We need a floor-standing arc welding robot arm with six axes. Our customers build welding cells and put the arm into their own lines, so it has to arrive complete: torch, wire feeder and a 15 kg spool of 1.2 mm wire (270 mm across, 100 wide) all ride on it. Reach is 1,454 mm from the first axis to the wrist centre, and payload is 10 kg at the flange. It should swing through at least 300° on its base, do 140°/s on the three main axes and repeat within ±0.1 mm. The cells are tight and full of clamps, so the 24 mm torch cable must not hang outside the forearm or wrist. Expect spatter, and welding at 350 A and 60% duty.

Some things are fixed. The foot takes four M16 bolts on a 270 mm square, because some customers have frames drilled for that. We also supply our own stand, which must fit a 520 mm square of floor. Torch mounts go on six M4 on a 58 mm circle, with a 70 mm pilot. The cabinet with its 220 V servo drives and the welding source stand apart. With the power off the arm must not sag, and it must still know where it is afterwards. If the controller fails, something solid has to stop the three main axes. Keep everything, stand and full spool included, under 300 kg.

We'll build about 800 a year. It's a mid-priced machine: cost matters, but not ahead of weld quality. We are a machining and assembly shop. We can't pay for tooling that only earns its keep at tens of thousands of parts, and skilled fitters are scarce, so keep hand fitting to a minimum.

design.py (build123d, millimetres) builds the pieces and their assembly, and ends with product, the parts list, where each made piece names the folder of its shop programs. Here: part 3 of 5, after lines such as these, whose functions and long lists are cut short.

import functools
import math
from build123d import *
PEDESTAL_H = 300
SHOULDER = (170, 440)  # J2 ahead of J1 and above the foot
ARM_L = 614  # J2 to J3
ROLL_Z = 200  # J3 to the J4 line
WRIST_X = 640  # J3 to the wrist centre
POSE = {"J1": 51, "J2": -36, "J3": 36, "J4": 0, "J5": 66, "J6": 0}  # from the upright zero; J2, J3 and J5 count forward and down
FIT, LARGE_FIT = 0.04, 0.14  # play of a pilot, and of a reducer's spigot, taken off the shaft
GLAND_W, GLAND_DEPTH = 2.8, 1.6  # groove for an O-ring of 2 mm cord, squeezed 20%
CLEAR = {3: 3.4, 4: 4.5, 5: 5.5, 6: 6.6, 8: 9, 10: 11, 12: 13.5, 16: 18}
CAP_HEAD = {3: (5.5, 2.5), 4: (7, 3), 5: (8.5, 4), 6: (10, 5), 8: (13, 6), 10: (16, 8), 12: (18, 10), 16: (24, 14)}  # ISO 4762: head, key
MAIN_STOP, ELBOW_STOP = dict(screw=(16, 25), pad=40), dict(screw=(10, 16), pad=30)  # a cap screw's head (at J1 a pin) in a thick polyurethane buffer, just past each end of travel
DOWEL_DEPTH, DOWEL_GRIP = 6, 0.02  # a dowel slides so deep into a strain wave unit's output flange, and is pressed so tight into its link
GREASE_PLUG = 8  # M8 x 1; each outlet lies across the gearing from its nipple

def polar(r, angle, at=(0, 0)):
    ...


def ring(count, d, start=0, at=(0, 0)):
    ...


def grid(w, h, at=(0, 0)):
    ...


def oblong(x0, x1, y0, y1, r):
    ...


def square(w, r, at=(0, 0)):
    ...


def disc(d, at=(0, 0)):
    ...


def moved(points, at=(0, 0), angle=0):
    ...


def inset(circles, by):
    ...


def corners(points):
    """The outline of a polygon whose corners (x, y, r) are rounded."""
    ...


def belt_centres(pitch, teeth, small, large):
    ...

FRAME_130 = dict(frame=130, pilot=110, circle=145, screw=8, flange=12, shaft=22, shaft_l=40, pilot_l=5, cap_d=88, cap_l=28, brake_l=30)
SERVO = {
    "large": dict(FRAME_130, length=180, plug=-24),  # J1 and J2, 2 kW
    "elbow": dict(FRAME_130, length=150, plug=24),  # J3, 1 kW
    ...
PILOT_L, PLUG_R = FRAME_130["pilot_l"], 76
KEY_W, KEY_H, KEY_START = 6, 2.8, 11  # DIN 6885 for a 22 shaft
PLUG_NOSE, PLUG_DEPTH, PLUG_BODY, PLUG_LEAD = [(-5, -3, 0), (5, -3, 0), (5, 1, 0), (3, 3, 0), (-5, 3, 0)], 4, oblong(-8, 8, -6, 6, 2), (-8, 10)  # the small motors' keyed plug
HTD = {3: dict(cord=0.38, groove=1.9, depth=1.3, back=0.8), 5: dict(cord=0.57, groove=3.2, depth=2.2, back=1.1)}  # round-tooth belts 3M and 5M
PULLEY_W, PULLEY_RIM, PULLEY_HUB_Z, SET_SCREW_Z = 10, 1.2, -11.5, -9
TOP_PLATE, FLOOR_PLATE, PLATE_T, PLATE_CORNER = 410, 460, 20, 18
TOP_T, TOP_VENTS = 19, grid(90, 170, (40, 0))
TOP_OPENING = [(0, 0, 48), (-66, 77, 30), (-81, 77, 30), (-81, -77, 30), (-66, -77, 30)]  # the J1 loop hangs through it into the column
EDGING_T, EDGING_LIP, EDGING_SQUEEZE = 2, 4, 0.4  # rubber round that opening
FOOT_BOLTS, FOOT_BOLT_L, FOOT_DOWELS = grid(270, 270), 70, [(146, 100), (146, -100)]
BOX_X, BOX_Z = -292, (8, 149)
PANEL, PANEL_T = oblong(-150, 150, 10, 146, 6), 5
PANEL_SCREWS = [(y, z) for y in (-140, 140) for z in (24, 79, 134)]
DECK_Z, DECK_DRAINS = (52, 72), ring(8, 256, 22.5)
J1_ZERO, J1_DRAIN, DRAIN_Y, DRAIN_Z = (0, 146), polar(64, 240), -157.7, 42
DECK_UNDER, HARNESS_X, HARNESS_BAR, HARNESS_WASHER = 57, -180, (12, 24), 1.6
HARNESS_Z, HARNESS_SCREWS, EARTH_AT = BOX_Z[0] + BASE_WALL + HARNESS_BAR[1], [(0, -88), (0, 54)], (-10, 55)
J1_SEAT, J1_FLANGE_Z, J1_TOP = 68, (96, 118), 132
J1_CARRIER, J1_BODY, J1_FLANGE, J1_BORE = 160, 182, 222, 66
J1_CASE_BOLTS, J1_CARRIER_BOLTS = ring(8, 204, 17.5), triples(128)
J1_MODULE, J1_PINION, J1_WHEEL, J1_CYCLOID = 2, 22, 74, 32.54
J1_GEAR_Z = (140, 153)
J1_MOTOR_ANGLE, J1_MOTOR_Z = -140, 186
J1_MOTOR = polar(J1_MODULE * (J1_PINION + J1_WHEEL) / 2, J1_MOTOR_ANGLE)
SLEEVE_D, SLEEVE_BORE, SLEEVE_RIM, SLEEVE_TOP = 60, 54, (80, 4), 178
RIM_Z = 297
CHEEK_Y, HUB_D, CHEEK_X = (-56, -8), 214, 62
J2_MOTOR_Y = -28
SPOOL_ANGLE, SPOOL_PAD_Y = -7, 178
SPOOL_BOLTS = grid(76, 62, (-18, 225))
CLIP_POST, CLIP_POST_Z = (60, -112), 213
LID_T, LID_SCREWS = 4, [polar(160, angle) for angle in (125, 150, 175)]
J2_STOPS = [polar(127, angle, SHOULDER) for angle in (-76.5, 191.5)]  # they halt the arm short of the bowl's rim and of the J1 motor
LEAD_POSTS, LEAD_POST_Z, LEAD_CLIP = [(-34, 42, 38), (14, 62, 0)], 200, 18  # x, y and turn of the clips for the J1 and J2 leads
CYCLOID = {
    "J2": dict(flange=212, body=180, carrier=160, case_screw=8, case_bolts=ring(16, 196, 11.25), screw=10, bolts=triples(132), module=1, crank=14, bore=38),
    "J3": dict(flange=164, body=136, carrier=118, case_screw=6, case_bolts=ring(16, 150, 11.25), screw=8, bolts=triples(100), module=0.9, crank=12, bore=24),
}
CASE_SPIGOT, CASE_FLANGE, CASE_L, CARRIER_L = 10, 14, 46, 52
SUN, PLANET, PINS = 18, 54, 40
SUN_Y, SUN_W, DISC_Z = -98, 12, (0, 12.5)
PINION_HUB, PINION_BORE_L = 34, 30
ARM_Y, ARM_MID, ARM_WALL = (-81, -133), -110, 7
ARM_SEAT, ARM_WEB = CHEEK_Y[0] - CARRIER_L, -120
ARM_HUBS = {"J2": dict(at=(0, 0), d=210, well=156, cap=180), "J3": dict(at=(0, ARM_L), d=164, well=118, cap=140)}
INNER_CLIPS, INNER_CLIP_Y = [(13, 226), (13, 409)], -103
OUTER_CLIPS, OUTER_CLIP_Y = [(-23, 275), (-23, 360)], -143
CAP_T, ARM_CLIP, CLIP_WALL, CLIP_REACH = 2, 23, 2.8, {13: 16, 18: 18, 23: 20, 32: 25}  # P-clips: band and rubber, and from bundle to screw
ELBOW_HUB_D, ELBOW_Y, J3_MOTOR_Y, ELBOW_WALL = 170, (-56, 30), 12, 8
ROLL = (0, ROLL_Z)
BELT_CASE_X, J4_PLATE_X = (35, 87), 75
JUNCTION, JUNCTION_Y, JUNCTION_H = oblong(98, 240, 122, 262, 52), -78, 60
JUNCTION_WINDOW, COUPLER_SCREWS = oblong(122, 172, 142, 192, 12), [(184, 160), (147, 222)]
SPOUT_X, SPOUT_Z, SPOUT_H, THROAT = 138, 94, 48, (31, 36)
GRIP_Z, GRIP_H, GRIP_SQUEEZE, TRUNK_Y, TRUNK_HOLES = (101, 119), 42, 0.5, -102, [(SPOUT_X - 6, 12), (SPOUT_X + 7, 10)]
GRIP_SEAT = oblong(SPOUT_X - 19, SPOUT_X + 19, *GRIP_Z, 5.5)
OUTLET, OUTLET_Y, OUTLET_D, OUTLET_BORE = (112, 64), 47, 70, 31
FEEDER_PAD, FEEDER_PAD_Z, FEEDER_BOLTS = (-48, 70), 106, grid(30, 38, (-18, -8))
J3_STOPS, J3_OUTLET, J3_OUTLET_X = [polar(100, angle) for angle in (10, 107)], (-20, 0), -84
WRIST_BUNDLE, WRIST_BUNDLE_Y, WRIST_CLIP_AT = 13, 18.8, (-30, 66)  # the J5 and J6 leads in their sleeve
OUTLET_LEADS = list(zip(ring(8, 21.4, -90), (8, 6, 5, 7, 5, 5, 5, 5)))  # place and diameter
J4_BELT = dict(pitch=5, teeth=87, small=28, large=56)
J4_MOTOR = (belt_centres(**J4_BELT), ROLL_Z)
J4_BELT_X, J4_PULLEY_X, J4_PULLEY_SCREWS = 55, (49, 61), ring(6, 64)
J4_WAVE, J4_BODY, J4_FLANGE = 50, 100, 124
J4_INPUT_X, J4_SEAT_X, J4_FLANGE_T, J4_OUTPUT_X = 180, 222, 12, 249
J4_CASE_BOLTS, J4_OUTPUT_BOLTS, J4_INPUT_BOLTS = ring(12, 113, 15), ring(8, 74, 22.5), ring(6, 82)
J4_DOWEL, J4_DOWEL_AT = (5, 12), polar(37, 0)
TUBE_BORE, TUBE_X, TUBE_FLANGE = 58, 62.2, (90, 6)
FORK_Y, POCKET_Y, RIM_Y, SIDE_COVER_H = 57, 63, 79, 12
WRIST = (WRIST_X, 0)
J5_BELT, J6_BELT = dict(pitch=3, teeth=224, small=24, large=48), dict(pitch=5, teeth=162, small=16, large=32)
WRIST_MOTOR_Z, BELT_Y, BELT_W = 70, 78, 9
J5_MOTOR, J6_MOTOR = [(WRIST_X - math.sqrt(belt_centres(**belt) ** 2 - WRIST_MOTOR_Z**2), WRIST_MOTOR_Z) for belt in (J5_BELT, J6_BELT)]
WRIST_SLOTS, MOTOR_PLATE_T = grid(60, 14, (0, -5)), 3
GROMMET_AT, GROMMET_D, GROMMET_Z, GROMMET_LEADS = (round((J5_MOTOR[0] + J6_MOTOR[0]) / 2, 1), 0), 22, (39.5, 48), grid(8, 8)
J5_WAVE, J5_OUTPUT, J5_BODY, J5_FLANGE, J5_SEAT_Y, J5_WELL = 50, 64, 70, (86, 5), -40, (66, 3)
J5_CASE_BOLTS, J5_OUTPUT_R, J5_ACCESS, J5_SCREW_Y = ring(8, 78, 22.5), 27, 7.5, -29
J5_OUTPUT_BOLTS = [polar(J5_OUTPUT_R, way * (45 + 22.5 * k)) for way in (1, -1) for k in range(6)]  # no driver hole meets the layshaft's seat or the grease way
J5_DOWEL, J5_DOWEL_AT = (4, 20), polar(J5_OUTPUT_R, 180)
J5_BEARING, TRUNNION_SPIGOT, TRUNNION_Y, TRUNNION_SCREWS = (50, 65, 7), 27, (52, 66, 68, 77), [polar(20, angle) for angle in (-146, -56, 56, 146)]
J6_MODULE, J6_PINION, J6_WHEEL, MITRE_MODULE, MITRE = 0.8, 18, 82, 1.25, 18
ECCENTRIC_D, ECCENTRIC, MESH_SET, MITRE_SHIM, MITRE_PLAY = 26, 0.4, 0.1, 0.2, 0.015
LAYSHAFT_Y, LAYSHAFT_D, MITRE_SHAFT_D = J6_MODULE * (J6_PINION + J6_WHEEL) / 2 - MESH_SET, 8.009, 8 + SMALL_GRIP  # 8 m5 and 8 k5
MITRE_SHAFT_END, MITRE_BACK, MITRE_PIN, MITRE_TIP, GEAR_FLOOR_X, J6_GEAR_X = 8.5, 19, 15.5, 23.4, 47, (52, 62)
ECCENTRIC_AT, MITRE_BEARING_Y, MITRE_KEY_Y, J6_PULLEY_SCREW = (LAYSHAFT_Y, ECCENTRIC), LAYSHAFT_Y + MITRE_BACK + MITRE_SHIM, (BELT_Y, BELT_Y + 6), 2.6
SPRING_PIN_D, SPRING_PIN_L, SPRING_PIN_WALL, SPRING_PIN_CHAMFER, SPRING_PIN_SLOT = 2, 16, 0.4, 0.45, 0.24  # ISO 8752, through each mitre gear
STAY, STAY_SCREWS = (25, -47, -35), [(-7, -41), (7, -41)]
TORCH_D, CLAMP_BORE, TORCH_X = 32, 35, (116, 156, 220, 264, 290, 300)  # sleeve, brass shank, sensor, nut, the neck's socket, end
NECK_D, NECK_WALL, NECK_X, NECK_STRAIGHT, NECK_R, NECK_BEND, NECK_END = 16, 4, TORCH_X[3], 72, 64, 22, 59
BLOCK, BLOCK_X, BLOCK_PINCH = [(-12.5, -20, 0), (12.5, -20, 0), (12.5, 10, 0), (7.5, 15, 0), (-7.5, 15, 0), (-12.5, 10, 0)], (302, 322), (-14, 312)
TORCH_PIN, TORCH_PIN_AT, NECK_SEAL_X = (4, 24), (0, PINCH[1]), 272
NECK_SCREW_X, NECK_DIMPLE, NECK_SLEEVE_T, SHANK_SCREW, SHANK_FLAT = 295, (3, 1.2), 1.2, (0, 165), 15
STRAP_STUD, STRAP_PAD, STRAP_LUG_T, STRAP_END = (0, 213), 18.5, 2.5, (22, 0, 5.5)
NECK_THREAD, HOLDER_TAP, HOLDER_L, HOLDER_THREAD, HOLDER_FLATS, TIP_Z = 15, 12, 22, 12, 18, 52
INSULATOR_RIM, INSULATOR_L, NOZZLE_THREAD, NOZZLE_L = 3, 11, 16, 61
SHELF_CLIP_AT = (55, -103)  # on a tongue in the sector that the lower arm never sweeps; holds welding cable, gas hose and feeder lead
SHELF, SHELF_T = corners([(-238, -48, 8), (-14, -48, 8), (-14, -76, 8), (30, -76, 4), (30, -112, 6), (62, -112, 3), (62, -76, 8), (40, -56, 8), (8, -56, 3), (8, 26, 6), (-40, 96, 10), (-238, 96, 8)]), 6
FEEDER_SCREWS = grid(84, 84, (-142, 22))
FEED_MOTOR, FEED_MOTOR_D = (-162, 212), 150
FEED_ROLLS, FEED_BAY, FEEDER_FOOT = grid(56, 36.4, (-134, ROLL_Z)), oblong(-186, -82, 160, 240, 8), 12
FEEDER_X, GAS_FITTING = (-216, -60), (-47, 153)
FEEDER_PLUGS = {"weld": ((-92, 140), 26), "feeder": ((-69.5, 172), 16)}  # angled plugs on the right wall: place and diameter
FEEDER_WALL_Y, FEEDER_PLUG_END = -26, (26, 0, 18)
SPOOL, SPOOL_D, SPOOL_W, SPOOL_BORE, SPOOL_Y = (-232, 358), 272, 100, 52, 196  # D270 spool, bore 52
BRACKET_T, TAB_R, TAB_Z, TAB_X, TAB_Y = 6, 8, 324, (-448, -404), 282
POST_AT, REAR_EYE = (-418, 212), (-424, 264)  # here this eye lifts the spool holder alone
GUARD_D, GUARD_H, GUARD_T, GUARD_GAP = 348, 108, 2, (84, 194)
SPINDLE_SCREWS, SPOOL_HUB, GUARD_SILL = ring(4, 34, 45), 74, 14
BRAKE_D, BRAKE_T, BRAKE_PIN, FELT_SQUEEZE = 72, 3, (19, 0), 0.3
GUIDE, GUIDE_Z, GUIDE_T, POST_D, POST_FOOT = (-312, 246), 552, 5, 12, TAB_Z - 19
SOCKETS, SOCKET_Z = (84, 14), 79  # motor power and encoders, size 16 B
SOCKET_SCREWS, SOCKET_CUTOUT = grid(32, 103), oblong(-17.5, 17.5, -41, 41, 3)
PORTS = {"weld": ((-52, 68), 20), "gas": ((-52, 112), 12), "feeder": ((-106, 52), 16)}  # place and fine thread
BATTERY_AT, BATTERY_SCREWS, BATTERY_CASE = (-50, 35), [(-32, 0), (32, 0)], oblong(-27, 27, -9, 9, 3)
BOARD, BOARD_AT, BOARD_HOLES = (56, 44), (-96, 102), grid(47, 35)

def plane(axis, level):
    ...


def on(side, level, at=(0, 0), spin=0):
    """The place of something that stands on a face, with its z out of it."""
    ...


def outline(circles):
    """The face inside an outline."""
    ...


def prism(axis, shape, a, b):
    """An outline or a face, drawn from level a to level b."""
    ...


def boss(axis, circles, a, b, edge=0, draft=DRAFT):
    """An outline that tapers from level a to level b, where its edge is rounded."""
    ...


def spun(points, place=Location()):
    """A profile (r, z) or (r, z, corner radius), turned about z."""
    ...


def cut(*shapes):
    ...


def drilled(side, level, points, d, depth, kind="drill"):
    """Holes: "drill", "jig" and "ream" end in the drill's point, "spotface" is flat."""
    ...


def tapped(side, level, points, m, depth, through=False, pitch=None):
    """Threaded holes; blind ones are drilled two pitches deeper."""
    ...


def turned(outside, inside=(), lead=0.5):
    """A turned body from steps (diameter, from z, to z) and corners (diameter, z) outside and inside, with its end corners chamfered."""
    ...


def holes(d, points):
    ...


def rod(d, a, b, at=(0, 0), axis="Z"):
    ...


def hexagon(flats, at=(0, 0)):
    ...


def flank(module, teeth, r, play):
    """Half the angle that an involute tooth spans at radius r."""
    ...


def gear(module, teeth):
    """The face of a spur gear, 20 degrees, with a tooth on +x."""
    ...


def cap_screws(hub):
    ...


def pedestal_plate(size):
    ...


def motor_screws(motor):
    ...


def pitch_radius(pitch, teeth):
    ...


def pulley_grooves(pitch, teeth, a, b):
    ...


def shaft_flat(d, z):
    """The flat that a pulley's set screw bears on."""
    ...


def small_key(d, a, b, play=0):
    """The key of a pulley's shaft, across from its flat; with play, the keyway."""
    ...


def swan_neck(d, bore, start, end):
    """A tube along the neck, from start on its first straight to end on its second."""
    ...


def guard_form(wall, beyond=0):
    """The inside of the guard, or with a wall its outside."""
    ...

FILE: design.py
def make_spool_guard():
    with BuildPart() as guard:
        add(guard_form(GUARD_T))
        cut(guard_form(0))
        cut(prism("Z", [(0, 0, 0), *((*polar(GUARD_D, -angle), 0) for angle in (GUARD_GAP[1], sum(GUARD_GAP) / 2, GUARD_GAP[0]))], GUARD_SILL, GUARD_H))  # the wire leaves here
        drilled("+Z", GUARD_T, SPINDLE_SCREWS, CLEAR[8], GUARD_T + 0.5, "spotface")
    return guard.part


def make_guide_post():
    with BuildPart() as post:  # M12 through the bracket with a lock nut, M6 for the guide plate
        add(rod(POST_D, POST_FOOT, GUIDE_Z))
        tapped("+Z", GUIDE_Z, [(0, 0)], 6, 14)
    return post.part


def make_guide_bush():
    with BuildPart() as bush:
        turned([(12, -22, -3), (9.5, -3, 0), (38, 0, 5), (18, 5, 30), (19.5, 30, 33), (17, 35, 36)], [(4, -22, 36)])  # the barb holds the boot
    return bush.part


def make_battery_board():
    with BuildPart() as board:  # feeds the six encoders' backup from the battery pack
        with BuildSketch():
            Rectangle(*BOARD)
            with Locations(*BOARD_HOLES):
                Circle(1.6, mode=Mode.SUBTRACT)
        extrude(amount=1.6)
    return board.part


# ================================================================ bought: servo motors; flange at z = 0, shaft toward -z
def servo_levels(motor):
    cap = motor["length"] - motor["cap_l"]
    return cap - motor["brake_l"], cap


def servo_body(motor, a, b):
    """The square frame, with its corners relieved for the mounting screws."""
    f, head = motor["frame"], CAP_HEAD[motor["screw"]][0] / 2 + 0.8
    reliefs = [[(*p, head), (2 * p[0], 2 * p[1], 0.4 * f)] for p in motor_screws(motor)]
    flutes = [moved(oblong(f / 2 - f / 90, f, y * f - f / 60, y * f + f / 60, 0), angle=turn) for y in (-0.22, 0.22) for turn in range(0, 360, 90)]
    return prism("Z", square(f, f / 10), a, b).cut(*(prism("Z", shape, a, b) for shape in reliefs + flutes))


def servo_case(motor):
    f, (brake, _), pilot = motor["frame"], servo_levels(motor), motor.get("pilot_l", 2.5)
    with BuildPart() as case:
        add(prism("Z", square(f, f / 10), 0, motor["flange"]))
        add(servo_body(motor, motor["flange"], brake))
        turned([(motor["pilot"] - FIT, -pilot, 1)])
        cut(rod(0.78 * f, motor["flange"] + 4, brake - 4), rod(motor["shaft"] + 0.04, -pilot, brake))
        cut(*(rod(CLEAR[8] if "cap_d" in motor else motor["screw"], 0, min(motor["flange"], 12), p) for p in motor_screws(motor)))
    return case.part


def servo_stator(motor):
    ends = motor["flange"] + 5, servo_levels(motor)[0] - 5
    with BuildPart() as stator:
        turned([(0.78 * motor["frame"], *ends)], [(0.48 * motor["frame"], *ends)], 1.5)
    return stator.part


def servo_brake(motor):
    f, (brake, cap) = motor["frame"], servo_levels(motor)
    with BuildPart() as body:
        add(servo_body(motor, brake, cap))
        cut(rod(0.6 * f, brake, brake + 7), rod(motor["shaft"] + 1, brake, cap))
        if "cap_d" in motor:  # tie screws, and the keyed plug for power and brake
            add([rod(8, cap, cap + 3, p) for p in grid(0.86 * f, 0.48 * f)])
            add([rod(24, f / 2 - 3, PLUG_R + 10, (0, (brake + cap) / 2), "Y"), rod(17, 0, motor["plug"], (PLUG_R, (brake + cap) / 2), "X")])
    return body.part


def servo_encoder(motor):
    f, (_, cap), end = motor["frame"], servo_levels(motor), motor["length"]
    with BuildPart() as body:
        if "cap_d" in motor:
            add(boss("Z", disc(motor["cap_d"] + 4), cap, end, 4, draft=4))
            add([prism("Z", moved(oblong(40, motor["cap_d"] / 2 + 2.5, -1, 1, 0), angle=turn), cap, end - 10) for turn in range(0, 360, 12)])
            add(boss("Z", oblong(-19, 19, 20, 60, 5), cap, end - 2, 2))
            add([rod(18, 58, PLUG_R + 8, (0, cap + 13), "Y"), rod(13, 0, motor["plug"], (PLUG_R, cap + 13), "X")])
        else:
            add([boss("Z", square(f, f / 6), cap, end, f / 15), on(*motor["socket"]) * prism("Z", inset(PLUG_BODY, 1), -5, 0)])
            cut(on(*motor["socket"]) * prism("Z", PLUG_NOSE, -PLUG_DEPTH, 0))
        cut(rod(0.5 * f, cap, end - 8))
    return body.part


def servo_rotor(motor, flat=None):
    f, d, (brake, cap), tip = motor["frame"], motor["shaft"], servo_levels(motor), -motor["shaft_l"]
    with BuildPart() as rotor:
        turned([(d, tip, cap + 6)])
        add([rod(0.46 * f, motor["flange"] + 7, brake - 7), rod(0.56 * f, brake + 2, brake + 6), rod(0.4 * f, cap + 4, cap + 7)])  # magnets, brake disc, code disc
        if flat:
            cut(shaft_flat(d, flat))
            add(small_key(d, flat - 14, flat))
        else:
            add(prism("Z", oblong(0, d / 2 + KEY_H - 0.3, -KEY_W / 2 + 0.02, KEY_W / 2 - 0.02, 0), tip + KEY_START, tip + PINION_BORE_L))
            cut(rod(6, tip, tip + 16))
    return rotor.part


def make_motor_plug():
    with BuildPart() as plug:  # takes the power and brake lead and the encoder lead side by side
        add([prism("Z", PLUG_NOSE, -PLUG_DEPTH, 0), boss("Z", PLUG_BODY, 0, PLUG_LEAD[1] + 4, 1, draft=0)])
    return plug.part


# ================================================================ bought: reducers
def pin_ring(d, a, b):
    return [rod(d / 32, a, b, p) for p in ring(PINS, d)]


def carrier_posts(d, grow=0):
    return holes(0.14 * d + grow, ring(3, 0.66 * d, 60))


def cycloid_disc(d, bore, cranks):
    """Drawn on the centre and clear of the pins."""
    lobes, r = PINS - 1, d / 2 - d / 64 - 0.2
    with BuildPart() as wheel:
        with BuildSketch():
            with BuildLine():
                for k in range(lobes):
                    ThreePointArc(*(polar(r - dip, 360 * (k + step) / lobes) for step, dip in ((0, d / 64), (0.5, 0), (1, d / 64))))
            make_face()
        extrude(amount=9.5)
        cut(*(prism("Z", hole, 0, 10) for hole in [disc(bore), *carrier_posts(d, 3), *cranks]))
    return wheel.part


def crank_places(unit):
    return ring(3, unit["module"] * (SUN + PLANET))


def o_ring_groove(d, z):
    return rod(d + 1, z - GLAND_W / 2, z + GLAND_W / 2) - rod(d - 2 * GLAND_DEPTH, z - GLAND_W, z + GLAND_W)


def cycloid_case(unit):
    with BuildPart() as case:
        turned([(unit["body"] - LARGE_FIT, -CASE_SPIGOT, 0), (unit["flange"], 0, CASE_FLANGE), (unit["body"], CASE_FLANGE, CASE_L)], [(unit["carrier"] + 0.02, -CASE_SPIGOT, CASE_L)])
        add(pin_ring(unit["carrier"], 0.05, 21.95))
        cut(o_ring_groove(unit["body"], -CASE_SPIGOT / 2), *(rod(CLEAR[unit["case_screw"]], 0, CASE_FLANGE, p) for p in unit["case_bolts"]))
    return case.part


def cycloid_carrier(unit):
    d = unit["carrier"]
    with BuildPart() as carrier:
        for ends in ((1 - CASE_SPIGOT, 0), (22, CARRIER_L)):
            turned([(d - FIT, *ends)], [(unit["bore"], *ends)])
        add([prism("Z", post, 0, 22) for post in carrier_posts(d)])
        cut(*(rod(unit["crank"] + 0.04, -6.05, 32, p) for p in crank_places(unit)))
        cut(*(rod(unit["module"] * (PLANET + 2) + 1, 31.95, CARRIER_L, p) for p in crank_places(unit)))
        cut(*(rod(unit["screw"], CARRIER_L - 21, CARRIER_L, p) for p in unit["bolts"]))
    return carrier.part


def cycloid_crank(unit):
    with BuildPart() as crank:  # its eccentrics are drawn plain
        add(rod(unit["crank"], -6, 32))
        add(prism("Z", gear(unit["module"], PLANET), 32, 40))
    return crank.part


def make_j1_case():
    low = J1_SEAT + 8
    with BuildPart() as case:
        turned([(J1_BODY, low, J1_FLANGE_Z[0]), (J1_FLANGE, *J1_FLANGE_Z), (J1_BODY - LARGE_FIT, J1_FLANGE_Z[1], J1_TOP)], [(J1_CARRIER + 0.02, low, J1_TOP)])
        add(pin_ring(J1_CARRIER, J1_FLANGE_Z[0] + 0.05, J1_FLANGE_Z[1] - 0.05))
        cut(o_ring_groove(J1_BODY, J1_FLANGE_Z[1] + 5), *(rod(CLEAR[10], *J1_FLANGE_Z, p) for p in J1_CASE_BOLTS))
    return case.part


def make_j1_carrier():
    with BuildPart() as carrier:
        for ends in ((J1_SEAT, J1_FLANGE_Z[0]), (J1_FLANGE_Z[1], J1_TOP)):
            turned([(J1_CARRIER - FIT, *ends)], [(J1_BORE, *ends)])
        add([prism("Z", post, *J1_FLANGE_Z) for post in carrier_posts(J1_CARRIER)])
        cut(rod(78.04, J1_TOP - 8.05, J1_TOP), rod(84.04, J1_TOP - 6.05, J1_TOP - 2.95), *(rod(12, J1_SEAT, J1_SEAT + 23, p) for p in J1_CARRIER_BOLTS))
        cut(rod(GREASE_PLUG - 1, J1_SEAT, J1_FLANGE_Z[0], J1_DRAIN))
    return carrier.part


def make_j1_centre_gear():
    with BuildPart() as wheel:
        add(prism("Z", gear(J1_MODULE, J1_WHEEL), J1_GEAR_Z[0], J1_GEAR_Z[1] - 1))
        add([rod(78, J1_TOP - 8, J1_GEAR_Z[0]), rod(84, J1_TOP - 6, J1_TOP - 3)])  # hub, and the balls of its bearing
        Hole(J1_BORE / 2)
    return wheel.part


def make_j4_case():
    x0, x1 = J4_INPUT_X + 14, J4_SEAT_X + J4_FLANGE_T
    with BuildPart() as case:  # circular spline and outer ring of the crossed roller bearing
        turned([(J4_BODY - FIT, x0, J4_SEAT_X), (J4_FLANGE, J4_SEAT_X, x1)], [(92, x0, x1 - 9), (98, x1 - 9, x1 - 3), (92, x1 - 3, x1)])
        cut(*(rod(CLEAR[4], J4_SEAT_X, x1, p) for p in J4_CASE_BOLTS))
    return case.part


def make_j4_output():
    x0, x1 = J4_INPUT_X + 18, J4_SEAT_X + J4_FLANGE_T
    with BuildPart() as output:  # flexspline and inner ring
        turned([(91.9, x0, x1 - 8.97), (97.94, x1 - 8.97, x1 - 3.03), (91.9, x1 - 3.03, x1 + 1), (J4_BODY - FIT, x1 + 1, J4_OUTPUT_X)], [(89, x0, J4_SEAT_X), (TUBE_BORE, J4_SEAT_X, J4_OUTPUT_X)], 0.4)
        cut(rod(J4_DOWEL[0], J4_OUTPUT_X - DOWEL_DEPTH, J4_OUTPUT_X, J4_DOWEL_AT), *(rod(5, J4_OUTPUT_X - 11, J4_OUTPUT_X, p) for p in J4_OUTPUT_BOLTS))
    return output.part


def make_j4_wave_generator():
    x = J4_INPUT_X
    with BuildPart() as generator:
        turned([(TUBE_FLANGE[0], x, x + 12), (70, x + 12, x + 20), (88.94, x + 20, x + 32), (70, x + 32, J4_SEAT_X - 0.05)], [(64, x, x + 3), (TUBE_BORE, x + 3, J4_SEAT_X - 0.05)])
        cut(*(rod(4, x, x + 12, p) for p in J4_INPUT_BOLTS))
    return generator.part


def make_j5_case():
    top = POCKET_Y + J5_FLANGE[1]
    with BuildPart() as case:
        turned([(J5_BODY - FIT, FORK_Y - 1, POCKET_Y), (J5_FLANGE[0], POCKET_Y, top), (30, top, top + 1.5)], [(56, FORK_Y - 1, 58), (62, 58, 61), (56, 61, 65), (8.04, 65, top + 1.5)], 0.4)
        cut(*(rod(CLEAR[3], POCKET_Y, top, p) for p in J5_CASE_BOLTS))
    return case.part


def make_j5_output():
    with BuildPart() as output:
        turned([(J5_OUTPUT - FIT, -J5_SEAT_Y, FORK_Y - 1.5), (55.9, FORK_Y - 1.5, 58.03), (61.94, 58.03, 60.97), (55.9, 60.97, 64.5)])
        cut(rod(50.8, 53, 65), rod(J5_DOWEL[0], -J5_SEAT_Y, DOWEL_DEPTH - J5_SEAT_Y, J5_DOWEL_AT), *(rod(3, -J5_SEAT_Y, 10 - J5_SEAT_Y, p) for p in J5_OUTPUT_BOLTS))
    return output.part


def make_j5_wave_generator():
    with BuildPart() as generator:
        turned([(50.74, 53.05, 64.95), (8, 64.95, BELT_Y + 7)])
        cut(shaft_flat(8, BELT_Y))
        add(small_key(8, BELT_Y - 6, BELT_Y + 6))
    return generator.part


# ================================================================ bought: belts, pulleys, mitre gears, bearings, seals
def belt_track(belt, toward):
    """A belt round its large pulley at the origin and its small one in the direction toward: the point at length s and
    height h over the pitch line, where the first tooth lies, and the angle of a groove of the small pulley."""
    pitch, c = belt["pitch"], belt_centres(**belt)
    big, small = pitch_radius(pitch, belt["large"]), pitch_radius(pitch, belt["small"])
    a = math.degrees(math.acos((big - small) / c))
    run, wraps = c * math.sin(math.radians(a)), (big * math.radians(360 - 2 * a), small * math.radians(2 * a))

    def point(s, h):
        s %= pitch * belt["teeth"]
        r, start, centre, wrap = (big, a, (0, 0), wraps[0]) if s < wraps[0] + run else (small, -a, polar(c, toward), wraps[1])
        s -= 0 if r == big else wraps[0] + run
        angle = toward + start + math.degrees(min(s, wrap) / r)
        return polar(max(s - wrap, 0), angle + 90, polar(r + h, angle, centre))

    first = big * math.radians(-toward - a) % pitch
    return point, first, toward - a + math.degrees((first - wraps[0] - run) % pitch / small)


def timing_belt(belt, toward):
    pitch, form, (point, first, _) = belt["pitch"], HTD[belt["pitch"]], belt_track(belt, toward)
    tooth = [(-0.45, 0), (-0.2, 0.85), (0.2, 0.85), (0.45, 0)]
    inside = [point(first + k * pitch + u * form["groove"], -form["cord"] - v * form["depth"]) for k in range(belt["teeth"]) for u, v in tooth]
    back = [(0, 0, pitch_radius(pitch, belt["large"]) + form["back"]), (*polar(belt_centres(**belt), toward), pitch_radius(pitch, belt["small"]) + form["back"])]
    with BuildPart() as loop:
        add(prism("Z", Face(outline(back).outer_wire(), [Wire.make_polygon(inside)]), -BELT_W / 2, BELT_W / 2))
    return loop.part


def timing_pulley(pitch, teeth, bore, hub, end, screw_z, screw=3):
    """Keyed, and held along its shaft by a set screw. A hub that ends within the teeth stands in a recess."""
    d, half = 2 * (pitch_radius(pitch, teeth) - HTD[pitch]["cord"]), PULLEY_W / 2
    rim = half + PULLEY_RIM
    with BuildPart() as pulley:
        turned([(d + 4, -rim, -half), (d, -half, half), (d + 4, half, rim)], lead=0.3)
        if end > -rim:
            cut(rod(TRUNNION_SPIGOT + 2, -rim, end + 0.6))
        add(rod(hub, end, 0))
        cut(*pulley_grooves(pitch, teeth, -half, half))
        cut(rod(bore, end, rim), small_key(bore, end, rim, 0.02), rod(screw, 0, d, (0, screw_z), "X"))
    return pulley.part


def make_mitre_gear():
    """With the apex of its pitch cone at the origin."""
    m, r, virtual, toe = MITRE_MODULE, MITRE_MODULE * MITRE / 2, MITRE * math.sqrt(2), 2 / 3
    heel = lambda h, angle: Vector(*polar(r + m * h / math.sqrt(2), angle), r - m * h / math.sqrt(2))
    half = lambda h: flank(m, virtual, m * (virtual / 2 + h), MITRE_PLAY) * math.sqrt(2)
    section = [heel(h, way * half(h)) for way in (1, -1) for h in (-1.4, -0.6, 0, 0.5, 1)[::way]]
    section = [p * (r * 2 / (p.X + p.Z)) for p in section]
    root = heel(-1.25, 0)
    with BuildPart() as wheel:
        add(spun([(4, root.Z * toe), (root.X * toe, root.Z * toe), (root.X, root.Z), (8, root.Z + 1), (8, MITRE_BACK - 1), (6, MITRE_BACK - 1), (6, MITRE_BACK), (4, MITRE_BACK)]))
        with PolarLocations(0, MITRE):
            add(Solid.make_loft([Wire.make_polygon([p * k for p in section]) for k in (toe, 1)], ruled=True) & rod(MITRE_TIP, 0, MITRE_BACK))
        cut(rod(2, -9, 9, (0, MITRE_PIN), "X"))
    return wheel.part


def make_mitre_shim():
    with BuildPart() as shim:  # picked from 0.1 to 0.3
        add(rod(12, 0, MITRE_SHIM))
        Hole(4.05)
    return shim.part


def make_mitre_key():
    with BuildPart() as key:
        add(small_key(8, *MITRE_KEY_Y))
    return key.part


def bearing_ring(size, outer, split=None):
    """One ring of a bearing; the inner ring of a large one carries the rollers or balls as a ridge."""
    bore, od, w = size
    r = (split or (bore + od) / 2) / 2 + (0.02 if outer else 0)
    race = [(r, 0), (r, w)] if split else [(r, 0), (r, 0.3 * w), (r + 0.2 * w, w / 2), (r, 0.7 * w), (r, w)]
    far, edge = (od / 2, -0.3) if outer else (bore / 2, 0.3)
    with BuildPart() as part:
        add(spun([*race, (far + edge, w), (far, w - 0.3), (far, 0.3), (far + edge, 0)]))
    return part.part


def lip_seal(size):
    r, big, w = size[0] / 2, size[1] / 2, size[2]
    with BuildPart() as seal:
        add(spun([(r + 1, 0), (big, 0), (big, w), (big - 1.3, w), (big - 1.3, 1.3), (r + 2, 1.3), (r + 1.6, w - 0.5), (r, w - 0.5), (r, w - 2)]))
    return seal.part


def o_ring(bore, cord=2):
    with BuildPart() as seal:
        Torus((bore + cord) / 2, cord / 2)
    return seal.part


# ================================================================ bought: fasteners and small parts
@functools.cache
def cap_screw(m, length):
    head, key = CAP_HEAD[m]
    with BuildPart() as screw:
        add(spun([(0, -length), (0.4 * m, -length), (m / 2, 0.1 * m - length), (m / 2, 0), (head / 2, 0), (head / 2, 0.9 * m), (head / 2 - 0.1 * m, m), (0, m)]))
        cut(prism("Z", hexagon(key), 0.45 * m, m))
    return screw.part


def washer_screw(m, length, d, thickness):
    plain = cap_screw(m, length)
    with BuildPart() as screw:  # screw and captive washer as one
        add([Pos(0, 0, thickness) * plain, rod(d, 0, thickness)])
    return screw.part


def make_foot_bolt():
    with BuildPart() as bolt:
        add([prism("Z", hexagon(24), 0, 10), rod(16, -FOOT_BOLT_L, 0)])
    return bolt.part


def hex_nut(m, flats, height):
    with BuildPart() as nut:
        add(prism("Z", hexagon(flats), 0, height))
        Hole(m / 2)
    return nut.part


def large_washer(m, thickness):
    with BuildPart() as washer:  # ISO 7093
        add(rod(3 * m, 0, thickness))
        Hole(8 * m / 15)
    return washer.part


def spring_pin(d, length):
    with BuildPart() as pin:  # drawn as it sits in its hole, with its slot shut
        turned([(d, 0, length)], [(0.6 * d, 0, length)], d / 20)
    return pin.part


def make_spring_pin_pin():
    with BuildPart() as pin:
        with Locations((0, 0, -SPRING_PIN_L / 2)):
            Cylinder(SPRING_PIN_D / 2, SPRING_PIN_L)
            chamfer(pin.edges().filter_by(GeomType.CIRCLE), SPRING_PIN_CHAMFER, 0.5 * SPRING_PIN_WALL)
            Cylinder(SPRING_PIN_D / 2 - SPRING_PIN_WALL, SPRING_PIN_L, mode=Mode.SUBTRACT)
        with Locations((0, -SPRING_PIN_D / 2, -SPRING_PIN_L / 2)):
            Box(SPRING_PIN_SLOT, SPRING_PIN_D, SPRING_PIN_L, mode=Mode.SUBTRACT)
    return pin.part


def make_earth_lug():
    with BuildPart() as lug:
        add([prism("Z", [(0, 0, 5), (-12, 0, 2)], 0, 1), rod(5.6, -18, -10, (0, 3), "X")])
        cut(rod(5.3, 0, 1))
    return lug.part


def set_screw(m, length):
    with BuildPart() as screw:
        turned([(m, -length, 0)], lead=m / 10)
        cut(prism("Z", hexagon(m / 2), -0.4 * length, 0))
    return screw.part


def dowel(d, length):
    with BuildPart() as pin:
        turned([(d, 0, length)], lead=d / 10)
    return pin.part


def make_standoff():
    with BuildPart() as post:
        add([prism("Z", hexagon(5.5), 0, 8), rod(3, -PANEL_T, 0)])
        cut(rod(3, 2, 8))
    return post.part


def make_eye_bolt():
    with BuildPart() as eye:  # DIN 580 M12
        add(spun([(0, -20), (6, -20), (6, 0), (15, 0), (15, 3), (10, 8), (0, 8)]))
        with Locations((0, 0, 27.5)):
            Torus(21, 5.5, rotation=(90, 0, 0))
    return eye.part


def stop_pad(stop):
    head, outside = stop["screw"][0], stop["pad"] / 2
    r = CAP_HEAD[head][0] / 2 - 0.3
    with BuildPart() as pad:  # stretched over the knurled head
        add(spun([(r, 0), (outside, 0), (outside, head + 3, 2), (0, head + 3), (0, head), (r, head)]))
    return pad.part


def make_drain_elbow():
    drop = DECK_Z[0] - DRAIN_Z
    with BuildPart() as fitting:
        add([rod(GREASE_PLUG, -7, 0), prism("Z", hexagon(12), 0, drop + 6), rod(12, 0, 18, (0, drop), "Y")])
        cut(rod(5, -7, drop + 2.5), rod(5, 0, 18, (0, drop), "Y"))
    return fitting.part


def make_drain_port():
    with BuildPart() as fitting:  # its cap comes off while J1 is greased
        turned([(12, -16, 0), (14, 0, 14)], lead=1)
        add(prism("Z", hexagon(17), 0, 5))
    return fitting.part


def make_grease_nipple():
    with BuildPart() as nipple:
        add(spun([(0, -5), (3, -5), (3, 3), (2, 6), (3.2, 8), (2.2, 10.5), (0, 10.5)]))
        add(prism("Z", hexagon(7), 0, 3))
    return nipple.part


def cable_clip(d):
    centre = (-CLIP_REACH[d], d / 2 + CLIP_WALL)
    with BuildPart() as clip:  # band and rubber as one
        add([prism("Z", oblong(centre[0], 7, -7.5, 7.5, 0), 0, 2), rod(d + 2 * CLIP_WALL, -7.5, 7.5, centre, "Y")])
        cut(rod(d, -7.5, 7.5, centre, "Y"), rod(CLEAR[6], 0, 2))
    return clip.part


def make_pedestal_grommet():
    under, over = -TOP_T, PLATE_T - TOP_T
    with BuildPart() as grommet:  # U edging, cut a little long so that it presses on the opening's rim all round
        add(prism("Z", inset(TOP_OPENING, -EDGING_LIP), under - EDGING_T, over + EDGING_T))
        cut(prism("Z", inset(TOP_OPENING, EDGING_T), under - EDGING_T, over + EDGING_T))
        cut(prism("Z", outline(pedestal_plate(TOP_PLATE)) - outline(inset(TOP_OPENING, -EDGING_SQUEEZE)), under + EDGING_SQUEEZE, over - EDGING_SQUEEZE))
    return grommet.part


def make_sleeve_grommet():
    with BuildPart() as grommet:
        turned([(SLEEVE_D + 8, -6, 4)], [(SLEEVE_D - 1.8, -6, 0), (SLEEVE_BORE, 0, 4)], 1.2)
    return grommet.part


def make_lead_grommet():
    z0, z1 = GROMMET_Z
    with BuildPart() as grommet:  # slit to take the four leads, which it seals and grips
        turned([(GROMMET_D + 5, z0 - 2, z0), (GROMMET_D + 0.6, z0, z1)])
        cut(*(rod(5, z0 - 2, z1, p) for p in GROMMET_LEADS))
    return grommet.part


def make_outlet_insert():
    with BuildPart() as insert:
        turned([(OUTLET_BORE + 0.6, 0, 10)], lead=0.3)
        cut(*(rod(d, 0, 10, p) for p, d in OUTLET_LEADS))
    return insert.part


def make_trunk_grip():
    with BuildPart() as grip:  # drawn free outside, and with its holes as the cables spread them
        add(prism("Z", inset(GRIP_SEAT, -GRIP_SQUEEZE), -4 * GRIP_SQUEEZE, GRIP_H + 4 * GRIP_SQUEEZE))
        cut(*(rod(d, SPOUT_Z, GRIP_Z[1] + 2, (x, JUNCTION_Y - TRUNK_Y), "Y") for x, d in TRUNK_HOLES))
    return grip.part


def make_battery_pack():
    with BuildPart() as pack:
        add([prism("Z", oblong(-38, 38, -12, 12, 3), -3, 0), boss("Z", BATTERY_CASE, 0, 33, 2, draft=0)])  # a closed case that draws out of the panel
        cut(*(rod(CLEAR[3], -3, 0, p) for p in BATTERY_SCREWS))
    return pack.part


# ================================================================ bought: connectors; z runs out of the panel
def make_socket():
    lever = corners([(14, 30, 3), (40, 17, 5), (57, 27, 4), (57, 36, 4), (26, 52, 5), (17, 46, 3), (26, 37, 3)])
    with BuildPart() as socket:
        add([prism("Z", oblong(-21.5, 21.5, -56.5, 56.5, 4), 0, 5), prism("Z", oblong(-21.5, 21.5, -46, 46, 5), 5, 29), prism("Z", inset(SOCKET_CUTOUT, 0.5), -14, 0)])
        for turn in (0, 180):  # the two locking levers
            with Locations(Rot(0, 0, turn)):
                add([prism("X", lever, 21.5, 24), prism("X", lever, -24, -21.5), rod(7, -12, 12, (52, 31), "X"), rod(2, -22, 22, (55.6, 31), "X")])
        cut(*(rod(CLEAR[4], 0, 5, p) for p in SOCKET_SCREWS))
    return socket.part


def make_hood():
    with BuildPart() as hood:
        add(prism("Z", oblong(-21.4, 21.4, -46, 46, 5), 29, 42))
        add(Solid.make_loft([plane("Z", z) * outline(oblong(-w, w, -h, h, 6)).outer_wire() for z, w, h in ((42, 21, 45), (108, 20, 44))]))
        add(boss("Z", disc(39), 108, 126, 2))
    return hood.part


def make_gland():
    with BuildPart() as gland:
        add([prism("Z", hexagon(33), 126, 132), boss("Z", disc(31), 132, 153, 4), prism("Z", hexagon(33), 138, 147)])
    return gland.part

def make_elbow_coupler():
    with BuildPart() as coupler:  # the arm's two trunk cables part here into the leads of J3 to J6
        add(boss("Z", inset(JUNCTION_WINDOW, -2), 0, 40, 3))
        add([prism("Z", [(*p, 6), (147, 167, 14)], 0, 4) for p in COUPLER_SCREWS])
        cut(*(rod(CLEAR[4], 0, 4, p) for p in COUPLER_SCREWS))
    return coupler.part


def port(kind, length):
    """A round bulkhead coupling with its plug."""
    m = PORTS[kind][1]
    with BuildPart() as body:
        turned([(m, -14, 0), (m + 5, 0, 0.6 * length), (m, 0.6 * length, length)], lead=1)
        add(prism("Z", hexagon(m + 7), 0, 6))
    return body.part


# ================================================================ bought: welding equipment
def make_torch_sleeve():
    x0, x1 = TORCH_X[:2]
    with BuildPart() as sleeve:
        turned([(29, x0, x1 - 20), (31.5, x1 - 20, x1 - 16), (30, x1 - 16, x1)], [(16, x0, x1)], 1)
    return sleeve.part


def make_torch_shank():
    tail, x0, x1 = TORCH_X[:3]
    with BuildPart() as shank:  # the torch cable brings current, gas and wire to its tail
        turned([(16, tail, x0), (TORCH_D - FIT, x0, x1)], [(8, tail, x1)], 1)
        add(rod(13, 10, STRAP_PAD, STRAP_STUD, "X"))
        cut(rod(6, STRAP_PAD - 12, STRAP_PAD, STRAP_STUD, "X"), rod(4, 4.5, SHANK_FLAT, SHANK_SCREW, "X"), rod(8, SHANK_FLAT, TORCH_D, SHANK_SCREW, "X"))
        cut(rod(TORCH_PIN[0], STAY[2], STAY[2] + TORCH_PIN[1] + 0.1, TORCH_PIN_AT, "Y"))
    return shank.part


def make_shock_sensor():
    x0, x1 = TORCH_X[2:4]
    with BuildPart() as sensor:
        turned([(36, x0, x1 - 6), (38, x1 - 6, x1), (24, x1, TORCH_X[5])], [(8, x0, NECK_X), (NECK_D + FIT, NECK_X, TORCH_X[5])], 1)
        add([prism("Z", oblong(-12, 8, 10, 28, 2), x0 + 8, x1 - 8), prism("Z", [(-4, 24, 3), (-4, 37, 3)], x0 + 8, x0 + 13)])
        cut(rod(NECK_D + 2.4, NECK_SEAL_X - 1, NECK_SEAL_X + 1), rod(4, 0, 13, (0, NECK_SCREW_X), "Y"))
    return sensor.part


def make_sensor_plug():
    with BuildPart() as plug:
        add(spun([(0, 0), (2, 0), (2, 14), (6, 18), (6, 28), (6.8, 28), (6.8, 38), (6, 38), (6, 46), (3, 52), (0, 52)]))
    return plug.part


def make_neck_nut():
    x0, x1 = TORCH_X[3:5]
    with BuildPart() as nut:  # closes the sensor round the neck's socket
        add(spun([(12, x0), (17, x0), (17, x1 - 12, 4), (13, x1), (12, x1)]))
    return nut.part


def make_neck_screw():
    r, plain = NECK_DIMPLE[0] / 2 - 0.02, cap_screw(4, 6)
    with BuildPart() as screw:
        add([plain, spun([(0, -8), (r, 0.36 * r - 8), (r, -6), (0, -6)])])
    return screw.part


def make_neck_sleeve():
    return swan_neck(NECK_D + 2 * NECK_SLEEVE_T, NECK_D, BLOCK_X[1] - NECK_X, NECK_END - NECK_THREAD)


def make_strap_lug():
    length, _, middle = STRAP_END
    with BuildPart() as lug:
        add([prism("Z", [(0, 0, 6.5), (12, 0, 5)], 0, STRAP_LUG_T), rod(2 * middle - 0.2, 9, length, (0, middle), "X")])
        cut(rod(6.4, 0, STRAP_LUG_T))
    return lug.part


def make_nozzle_insulator():
    with BuildPart() as insulator:
        turned([(19, 0, INSULATOR_RIM), (NOZZLE_THREAD, INSULATOR_RIM, INSULATOR_L)], [(HOLDER_THREAD, 0, INSULATOR_L)], 0.3)
    return insulator.part


def make_contact_tip():
    with BuildPart() as tip:
        add(spun([(0.65, -8), (3, -8), (3, 0), (4, 0), (4, 24), (2, 33), (0.65, 33)]))
    return tip.part


def make_feeder_foot():
    (x0, x1), z = FEEDER_X, FEEDER_PAD_Z + SHELF_T
    with BuildPart() as foot:  # insulates the live feeder from the shelf; blind brass inserts
        add(prism("Z", oblong(x0 - 6, x1, -32, 92, 6), z, z + FEEDER_FOOT))
        cut(*(rod(6, z, z + 8, p) for p in FEEDER_SCREWS))
    return foot.part


def make_feeder():
    x0, x1 = FEEDER_X
    with BuildPart() as feeder:
        add(prism("Y", oblong(x0, x1, FEEDER_PAD_Z + SHELF_T + FEEDER_FOOT, ROLL_Z + 46, 14), -26, 40))  # gearbox
        add([rod(38, x1, x1 + 16, ROLL, "X"), rod(20, x0 - 30, x0, ROLL, "X")])  # torch socket and wire inlet
        cut(prism("Y", FEED_BAY, -26, 4), rod(4, x0 - 30, x1 + 16, ROLL, "X"), rod(10.04, 4, 40, FEED_ROLLS[0], "Y"), rod(16.04, 35.9, 40, FEED_ROLLS[0], "Y"))
        add([rod(36, -4, 4, p, "Y") for p in FEED_ROLLS[1:]])  # the three rolls that follow are drawn fixed
    return feeder.part


def make_feeder_lid():
    with BuildPart() as lid:  # keeps fingers from the rolls
        add(boss("Y", inset(FEED_BAY, -3), -26, -29, 1))
    return lid.part


def make_feed_roll():
    with BuildPart() as roll:  # grooved for the wire, on the gear motor's shaft
        turned([(36, -4, -0.6), (34.4, -0.6, 0.6), (36, 0.6, 3.95), (10, 3.95, 36), (16, 36, 39.95)])
    return roll.part


def make_feeder_motor():
    r = FEED_MOTOR_D / 2
    with BuildPart() as motor:  # flat disc motor
        add(spun([(0, 40), (50, 40), (r - 5, 62), (r, 62), (r, 84, 4), (r - 11, 85), (r - 14, 98, 5), (30, 101), (26, 110, 3), (0, 110)]))
        add([rod(9, 84, 90, p) for p in ring(6, FEED_MOTOR_D - 12)])
        add([rod(13, 98, 114, p) for p in ring(2, 84)])  # brush caps
    return motor.part


def make_gas_valve():
    with BuildPart() as valve:
        add(prism("X", oblong(24, 74, 138, 172, 4), FEEDER_X[1], FEEDER_X[1] + 38))
    return valve.part


def make_gas_fitting():
    with BuildPart() as fitting:
        add([rod(11, 0, 36), prism("Z", hexagon(19), 2, 12), prism("Z", hexagon(17), 22, 33)])
    return fitting.part


def feeder_plug(kind):
    d, (length, _, middle) = FEEDER_PLUGS[kind][1], FEEDER_PLUG_END
    with BuildPart() as plug:  # socket and angled plug with its cable grip
        add([boss("Z", disc(d), 0, middle + d / 2, 3, draft=0), rod(d - 5, 0, length, (0, middle), "X")])
    return plug.part


def make_spool():
    r, w = SPOOL_D / 2, SPOOL_W
    with BuildPart() as spool:
        add(spun([(SPOOL_BORE / 2, 0), (r, 0), (r, 5), (76, 5), (76, w - 6), (r, w - 6), (r, w), (r - 3, w), (r - 3, w - 3), (75, w - 3), (75, w), (71, w), (71, 46), (37, 46), (37, SPOOL_HUB), (SPOOL_BORE / 2, SPOOL_HUB)]))
        add([prism("Z", moved(oblong(74, r - 2, -1, 1, 0), angle=turn), w - 4, w - 0.5) for turn in range(0, 360, 10)])
        add([prism("Z", moved(oblong(36, 72, -1.5, 1.5, 0), angle=turn), 45, SPOOL_HUB - 3) for turn in range(0, 360, 60)])
    return spool.part


def make_wire_coil():
    turns, r, w = 30, SPOOL_D / 2 - 7, SPOOL_W - 11
    with BuildPart() as coil:
        add(spun([(76, 5), *((r - 0.5 * (k % 2), 5 + w * k / turns) for k in range(turns + 1)), (76, 5 + w)]))
    return coil.part


def make_brake_washer():
    with BuildPart() as washer:
        add(rod(BRAKE_D, 0, BRAKE_T))
        cut(rod(25, 0, BRAKE_T), rod(4.6, 0, BRAKE_T, BRAKE_PIN))
    return washer.part


def boot_centres(rows):
    line = Edge.make_spline([(x, 0, z) for z, x, _ in rows])
    return [line @ (k / 8) for k in range(9)]


def conduit_boot(rows, socket):
    """A tapering bend guard, through rows (height, lean, diameter)."""
    with BuildPart() as boot:
        add(Solid.make_loft([plane("Z", z) * outline(disc(d, (x, 0))).outer_wire() for z, x, d in rows]))
        cut(rod(socket, 0, 18), Solid.make_loft([plane("Z", p.Z) * outline(disc(13, (p.X, 0))).outer_wire() for p in boot_centres(rows)]))
    return boot.part


# ================================================================ where the links stand
BASE = Pos(0, 0, PEDESTAL_H) * Rot(0, 0, 180)
TUR = BASE * Rot(0, 0, POSE["J1"])
ARM = TUR * Pos(SHOULDER[0], 0, SHOULDER[1]) * Rot(0, POSE["J2"], 0)
ELB = ARM * Pos(0, 0, ARM_L) * Rot(0, POSE["J3"], 0)
FORE = ELB * Pos(0, 0, ROLL_Z) * Rot(POSE["J4"], 0, 0)
WR = FORE * Pos(WRIST_X, 0, 0) * Rot(0, POSE["J5"], 0)
HAND = WR * on("+X", 0)
TOOL = HAND * Rot(0, 0, POSE["J6"])
SIDE_PAD = TUR * Rot(0, 0, SPOOL_ANGLE)
REEL = SIDE_PAD * on("+Y", 0, SPOOL)
BARREL = ELB * on("+X", 0, ROLL)
LEFT, RIGHT = FORE * on("+Y", 0, WRIST), FORE * on("-Y", 0, WRIST)
TRUNNION = WR * on("+Y", 0)
LAYSHAFT = WR * on("+X", 0, (LAYSHAFT_Y, 0), 180 / J6_PINION)
NOZZLE = TOOL * Pos(0, -NECK_R, NECK_X + NECK_STRAIGHT) * Rot(NECK_BEND, 0, 0) * Pos(0, NECK_R, NECK_END - NECK_THREAD)
CASE = {"J2": TUR * on("-Y", CHEEK_Y[0], SHOULDER), "J3": ELB * on("-Y", ELBOW_Y[0])}
CARRIER = {joint: ARM * on("-Y", CHEEK_Y[0], hub["at"]) for joint, hub in ARM_HUBS.items()}
MOTOR = {"J1": TUR * on("+Z", J1_MOTOR_Z, J1_MOTOR, J1_MOTOR_ANGLE + 90), "J2": TUR * on("+Y", J2_MOTOR_Y, SHOULDER), "J3": ELB * on("+Y", J3_MOTOR_Y, spin=180),
         "J4": ELB * on("+X", J4_PLATE_X, J4_MOTOR), "J5": FORE * on("+Y", -POCKET_Y, J5_MOTOR), "J6": FORE * on("-Y", POCKET_Y, J6_MOTOR)}
# Each belt: its sizes, the middle of its large pulley, and the direction of its motor.
BELTS = {"J4": (J4_BELT, ELB * on("-X", J4_BELT_X, ROLL), 0),
         "J5": (J5_BELT, RIGHT * Pos(0, 0, BELT_Y), math.degrees(math.atan2(WRIST_MOTOR_Z, J5_MOTOR[0] - WRIST_X))),
         "J6": (J6_BELT, LEFT * Pos(0, 0, BELT_Y) * Rot(0, 0, POSE["J5"]), math.degrees(math.atan2(-WRIST_MOTOR_Z, J6_MOTOR[0] - WRIST_X)) - POSE["J5"])}
DRIVER = {joint: place * Pos(*polar(belt_centres(**belt), toward)) * Rot(0, 0, belt_track(belt, toward)[2]) for joint, (belt, place, toward) in BELTS.items()}
OVERHANG = {"J4": J4_PLATE_X - J4_BELT_X, "J5": BELT_Y - POCKET_Y, "J6": BELT_Y - POCKET_Y}
ROTOR = {"J1": MOTOR["J1"] * Rot(0, 0, -90), "J2": ARM * on("+Y", J2_MOTOR_Y), "J3": ARM * on("+Y", J3_MOTOR_Y, (0, ARM_L)),
         **{joint: DRIVER[joint] * Pos(0, 0, -OVERHANG[joint]) * Rot(180, 0, 0) for joint in BELTS}}
PANEL_X = BOX_X - PANEL_T
SOCKET_PLACES = [BASE * on("-X", PANEL_X, (y, SOCKET_Z)) for y in SOCKETS]
ARM_CLIPS = [ARM * on("-Y", level, p) for level, points in ((INNER_CLIP_Y, INNER_CLIPS), (OUTER_CLIP_Y, OUTER_CLIPS)) for p in points]
SHELF_CLIP = ELB * on("+Z", FEEDER_PAD_Z + SHELF_T, SHELF_CLIP_AT)
TURRET_CLIP = TUR * on("+Z", CLIP_POST_Z, CLIP_POST)
LEAD_CLIPS = [TUR * on("+Z", LEAD_POST_Z, p, p[2]) for p in LEAD_POSTS]
HARNESS_CLAMP, EARTH = BASE * Pos(HARNESS_X, 0, HARNESS_Z), BASE * on("-Z", DECK_Z[0], EARTH_AT)
DRAIN_ELBOW, DRAIN_PORT = BASE * on("-Z", DECK_Z[0], J1_DRAIN), BASE * on("-Y", DRAIN_Y, (0, DRAIN_Z))
WRIST_CLIP, GROMMET, OUTLET_SEAL = ELB * on("+Z", FEEDER_PAD_Z + SHELF_T, WRIST_CLIP_AT, 180), FORE * Pos(*GROMMET_AT), ELB * on("-Y", OUTLET_Y + 22, OUTLET)
MOTOR_PLUGS = {joint: MOTOR[joint] * on(*SERVO[kind]["socket"]) for joint, kind in (("J4", "roll"), ("J5", "bend"), ("J6", "twist"))}
FEEDER_PLUG = {kind: ELB * on("-Y", FEEDER_WALL_Y, at) for kind, (at, _) in FEEDER_PLUGS.items()}
STRAP_LUGS = [TOOL * on("+X", STRAP_PAD, STRAP_STUD, 50), TOOL * on("+X", BLOCK[1][0], BLOCK_PINCH, -25)]


def up(place, z):
    return place * Pos(0, 0, z)


def pattern(link, side, level, points, at=(0, 0)):
    return [link * on(side, level, p) for p in moved(points, at)]


# Socket cap screws, ISO 4762 class 12.9, locked like the set screws with medium threadlocker: thread, length, the body that they move with, and their places.
SCREWS = {
    "J1 carrier screw": (12, 35, "base", pattern(BASE, "-Z", DECK_Z[0], J1_CARRIER_BOLTS)),
    "Panel screw": (5, 12, "base", pattern(BASE, "-X", PANEL_X, PANEL_SCREWS)),
    "Harness screw": (6, 60, "base", pattern(HARNESS_CLAMP, "+Z", HARNESS_BAR[1] + HARNESS_WASHER, HARNESS_SCREWS)),
    "Earth screw": (5, 8, "base", [up(EARTH, 1)]),
    "J2 stop screw": (*MAIN_STOP["screw"], "turret", pattern(TUR, "-Y", CHEEK_Y[0], J2_STOPS)),
    "J3 stop screw": (*ELBOW_STOP["screw"], "elbow", pattern(ELB, "-Y", ELBOW_Y[0], J3_STOPS)),
    "Socket screw": (4, 10, "base", [s for place in SOCKET_PLACES for s in pattern(place, "+Z", 5, SOCKET_SCREWS)]),
    "Board screw": (3, 6, "base", pattern(BASE, "+X", BOX_X + 9.6, BOARD_HOLES, BOARD_AT)),
    "Battery screw": (3, 8, "base", pattern(BASE, "-X", PANEL_X - 3, BATTERY_SCREWS, BATTERY_AT)),
    "J1 case screw": (10, 40, "turret", pattern(TUR, "-Z", J1_FLANGE_Z[0], J1_CASE_BOLTS)),
    "J1 motor screw": (8, 25, "turret", pattern(MOTOR["J1"], "+Z", FRAME_130["flange"], motor_screws(FRAME_130))),
    "J2 motor screw": (8, 20, "turret", pattern(MOTOR["J2"], "+Z", FRAME_130["flange"], motor_screws(FRAME_130))),
    "J3 motor screw": (8, 30, "elbow", pattern(MOTOR["J3"], "+Z", FRAME_130["flange"], motor_screws(FRAME_130))),
    "J1 pinion screw": (6, 16, "J1 rotor", [TUR * on("-Z", J1_GEAR_Z[0], J1_MOTOR)]),
    "J2 pinion screw": (6, 40, "J2 rotor", [ARM * on("-Y", SUN_Y)]),
    "J3 pinion screw": (6, 80, "J3 rotor", [ELB * on("-Y", SUN_Y)]),
    "J2 case screw": (8, 30, "turret", pattern(CASE["J2"], "+Z", CASE_FLANGE, CYCLOID["J2"]["case_bolts"])),
    "J3 case screw": (6, 30, "elbow", pattern(CASE["J3"], "+Z", CASE_FLANGE, CYCLOID["J3"]["case_bolts"])),
    "J2 carrier screw": (10, 30, "lower arm", pattern(ARM, "-Y", ARM_WEB, CYCLOID["J2"]["bolts"])),
    "J3 carrier screw": (8, 30, "lower arm", pattern(ARM, "-Y", ARM_WEB, CYCLOID["J3"]["bolts"], (0, ARM_L))),
    "Cap screw": (4, 8, "lower arm", [s for hub in ARM_HUBS.values() for s in pattern(ARM, "-Y", ARM_Y[1] - CAP_T, cap_screws(hub), hub["at"])]),
    "Arm clip screw": (6, 10, "lower arm", [up(place, 2) for place in ARM_CLIPS]),
    "Turret clip screw": (6, 12, "turret", [up(place, 2) for place in (TURRET_CLIP, *LEAD_CLIPS)]),
    "Lid screw": (5, 12, "turret", pattern(TUR, "+Z", RIM_Z + LID_T, LID_SCREWS)),
    "Bracket screw": (8, 20, "turret", pattern(SIDE_PAD, "+Y", SPOOL_PAD_Y + BRACKET_T, SPOOL_BOLTS)),
    "Spindle screw": (8, 30, "turret", pattern(SIDE_PAD, "-Y", SPOOL_PAD_Y, SPINDLE_SCREWS, SPOOL)),
    "Guide screw": (6, 16, "turret", [SIDE_PAD * on("+Z", GUIDE_Z + GUIDE_T, POST_AT)]),
    "J4 case screw": (4, 20, "elbow", pattern(BARREL, "+Z", J4_SEAT_X + J4_FLANGE_T, J4_CASE_BOLTS)),
    "Drive tube screw": (4, 16, "J4 input", pattern(BARREL, "-Z", J4_INPUT_X - TUBE_FLANGE[1], J4_INPUT_BOLTS)),
    "J4 pulley screw": (3, 20, "J4 input", pattern(BARREL, "-Z", J4_PULLEY_X[0], J4_PULLEY_SCREWS)),
    "J4 motor screw": (5, 12, "elbow", pattern(MOTOR["J4"], "-Z", -MOTOR_PLATE_T, motor_screws(SERVO["roll"]))),
    "J5 motor screw": (4, 10, "forearm", pattern(MOTOR["J5"], "-Z", -MOTOR_PLATE_T, motor_screws(SERVO["bend"]))),
    "J6 motor screw": (4, 10, "forearm", pattern(MOTOR["J6"], "-Z", -MOTOR_PLATE_T, motor_screws(SERVO["twist"]))),
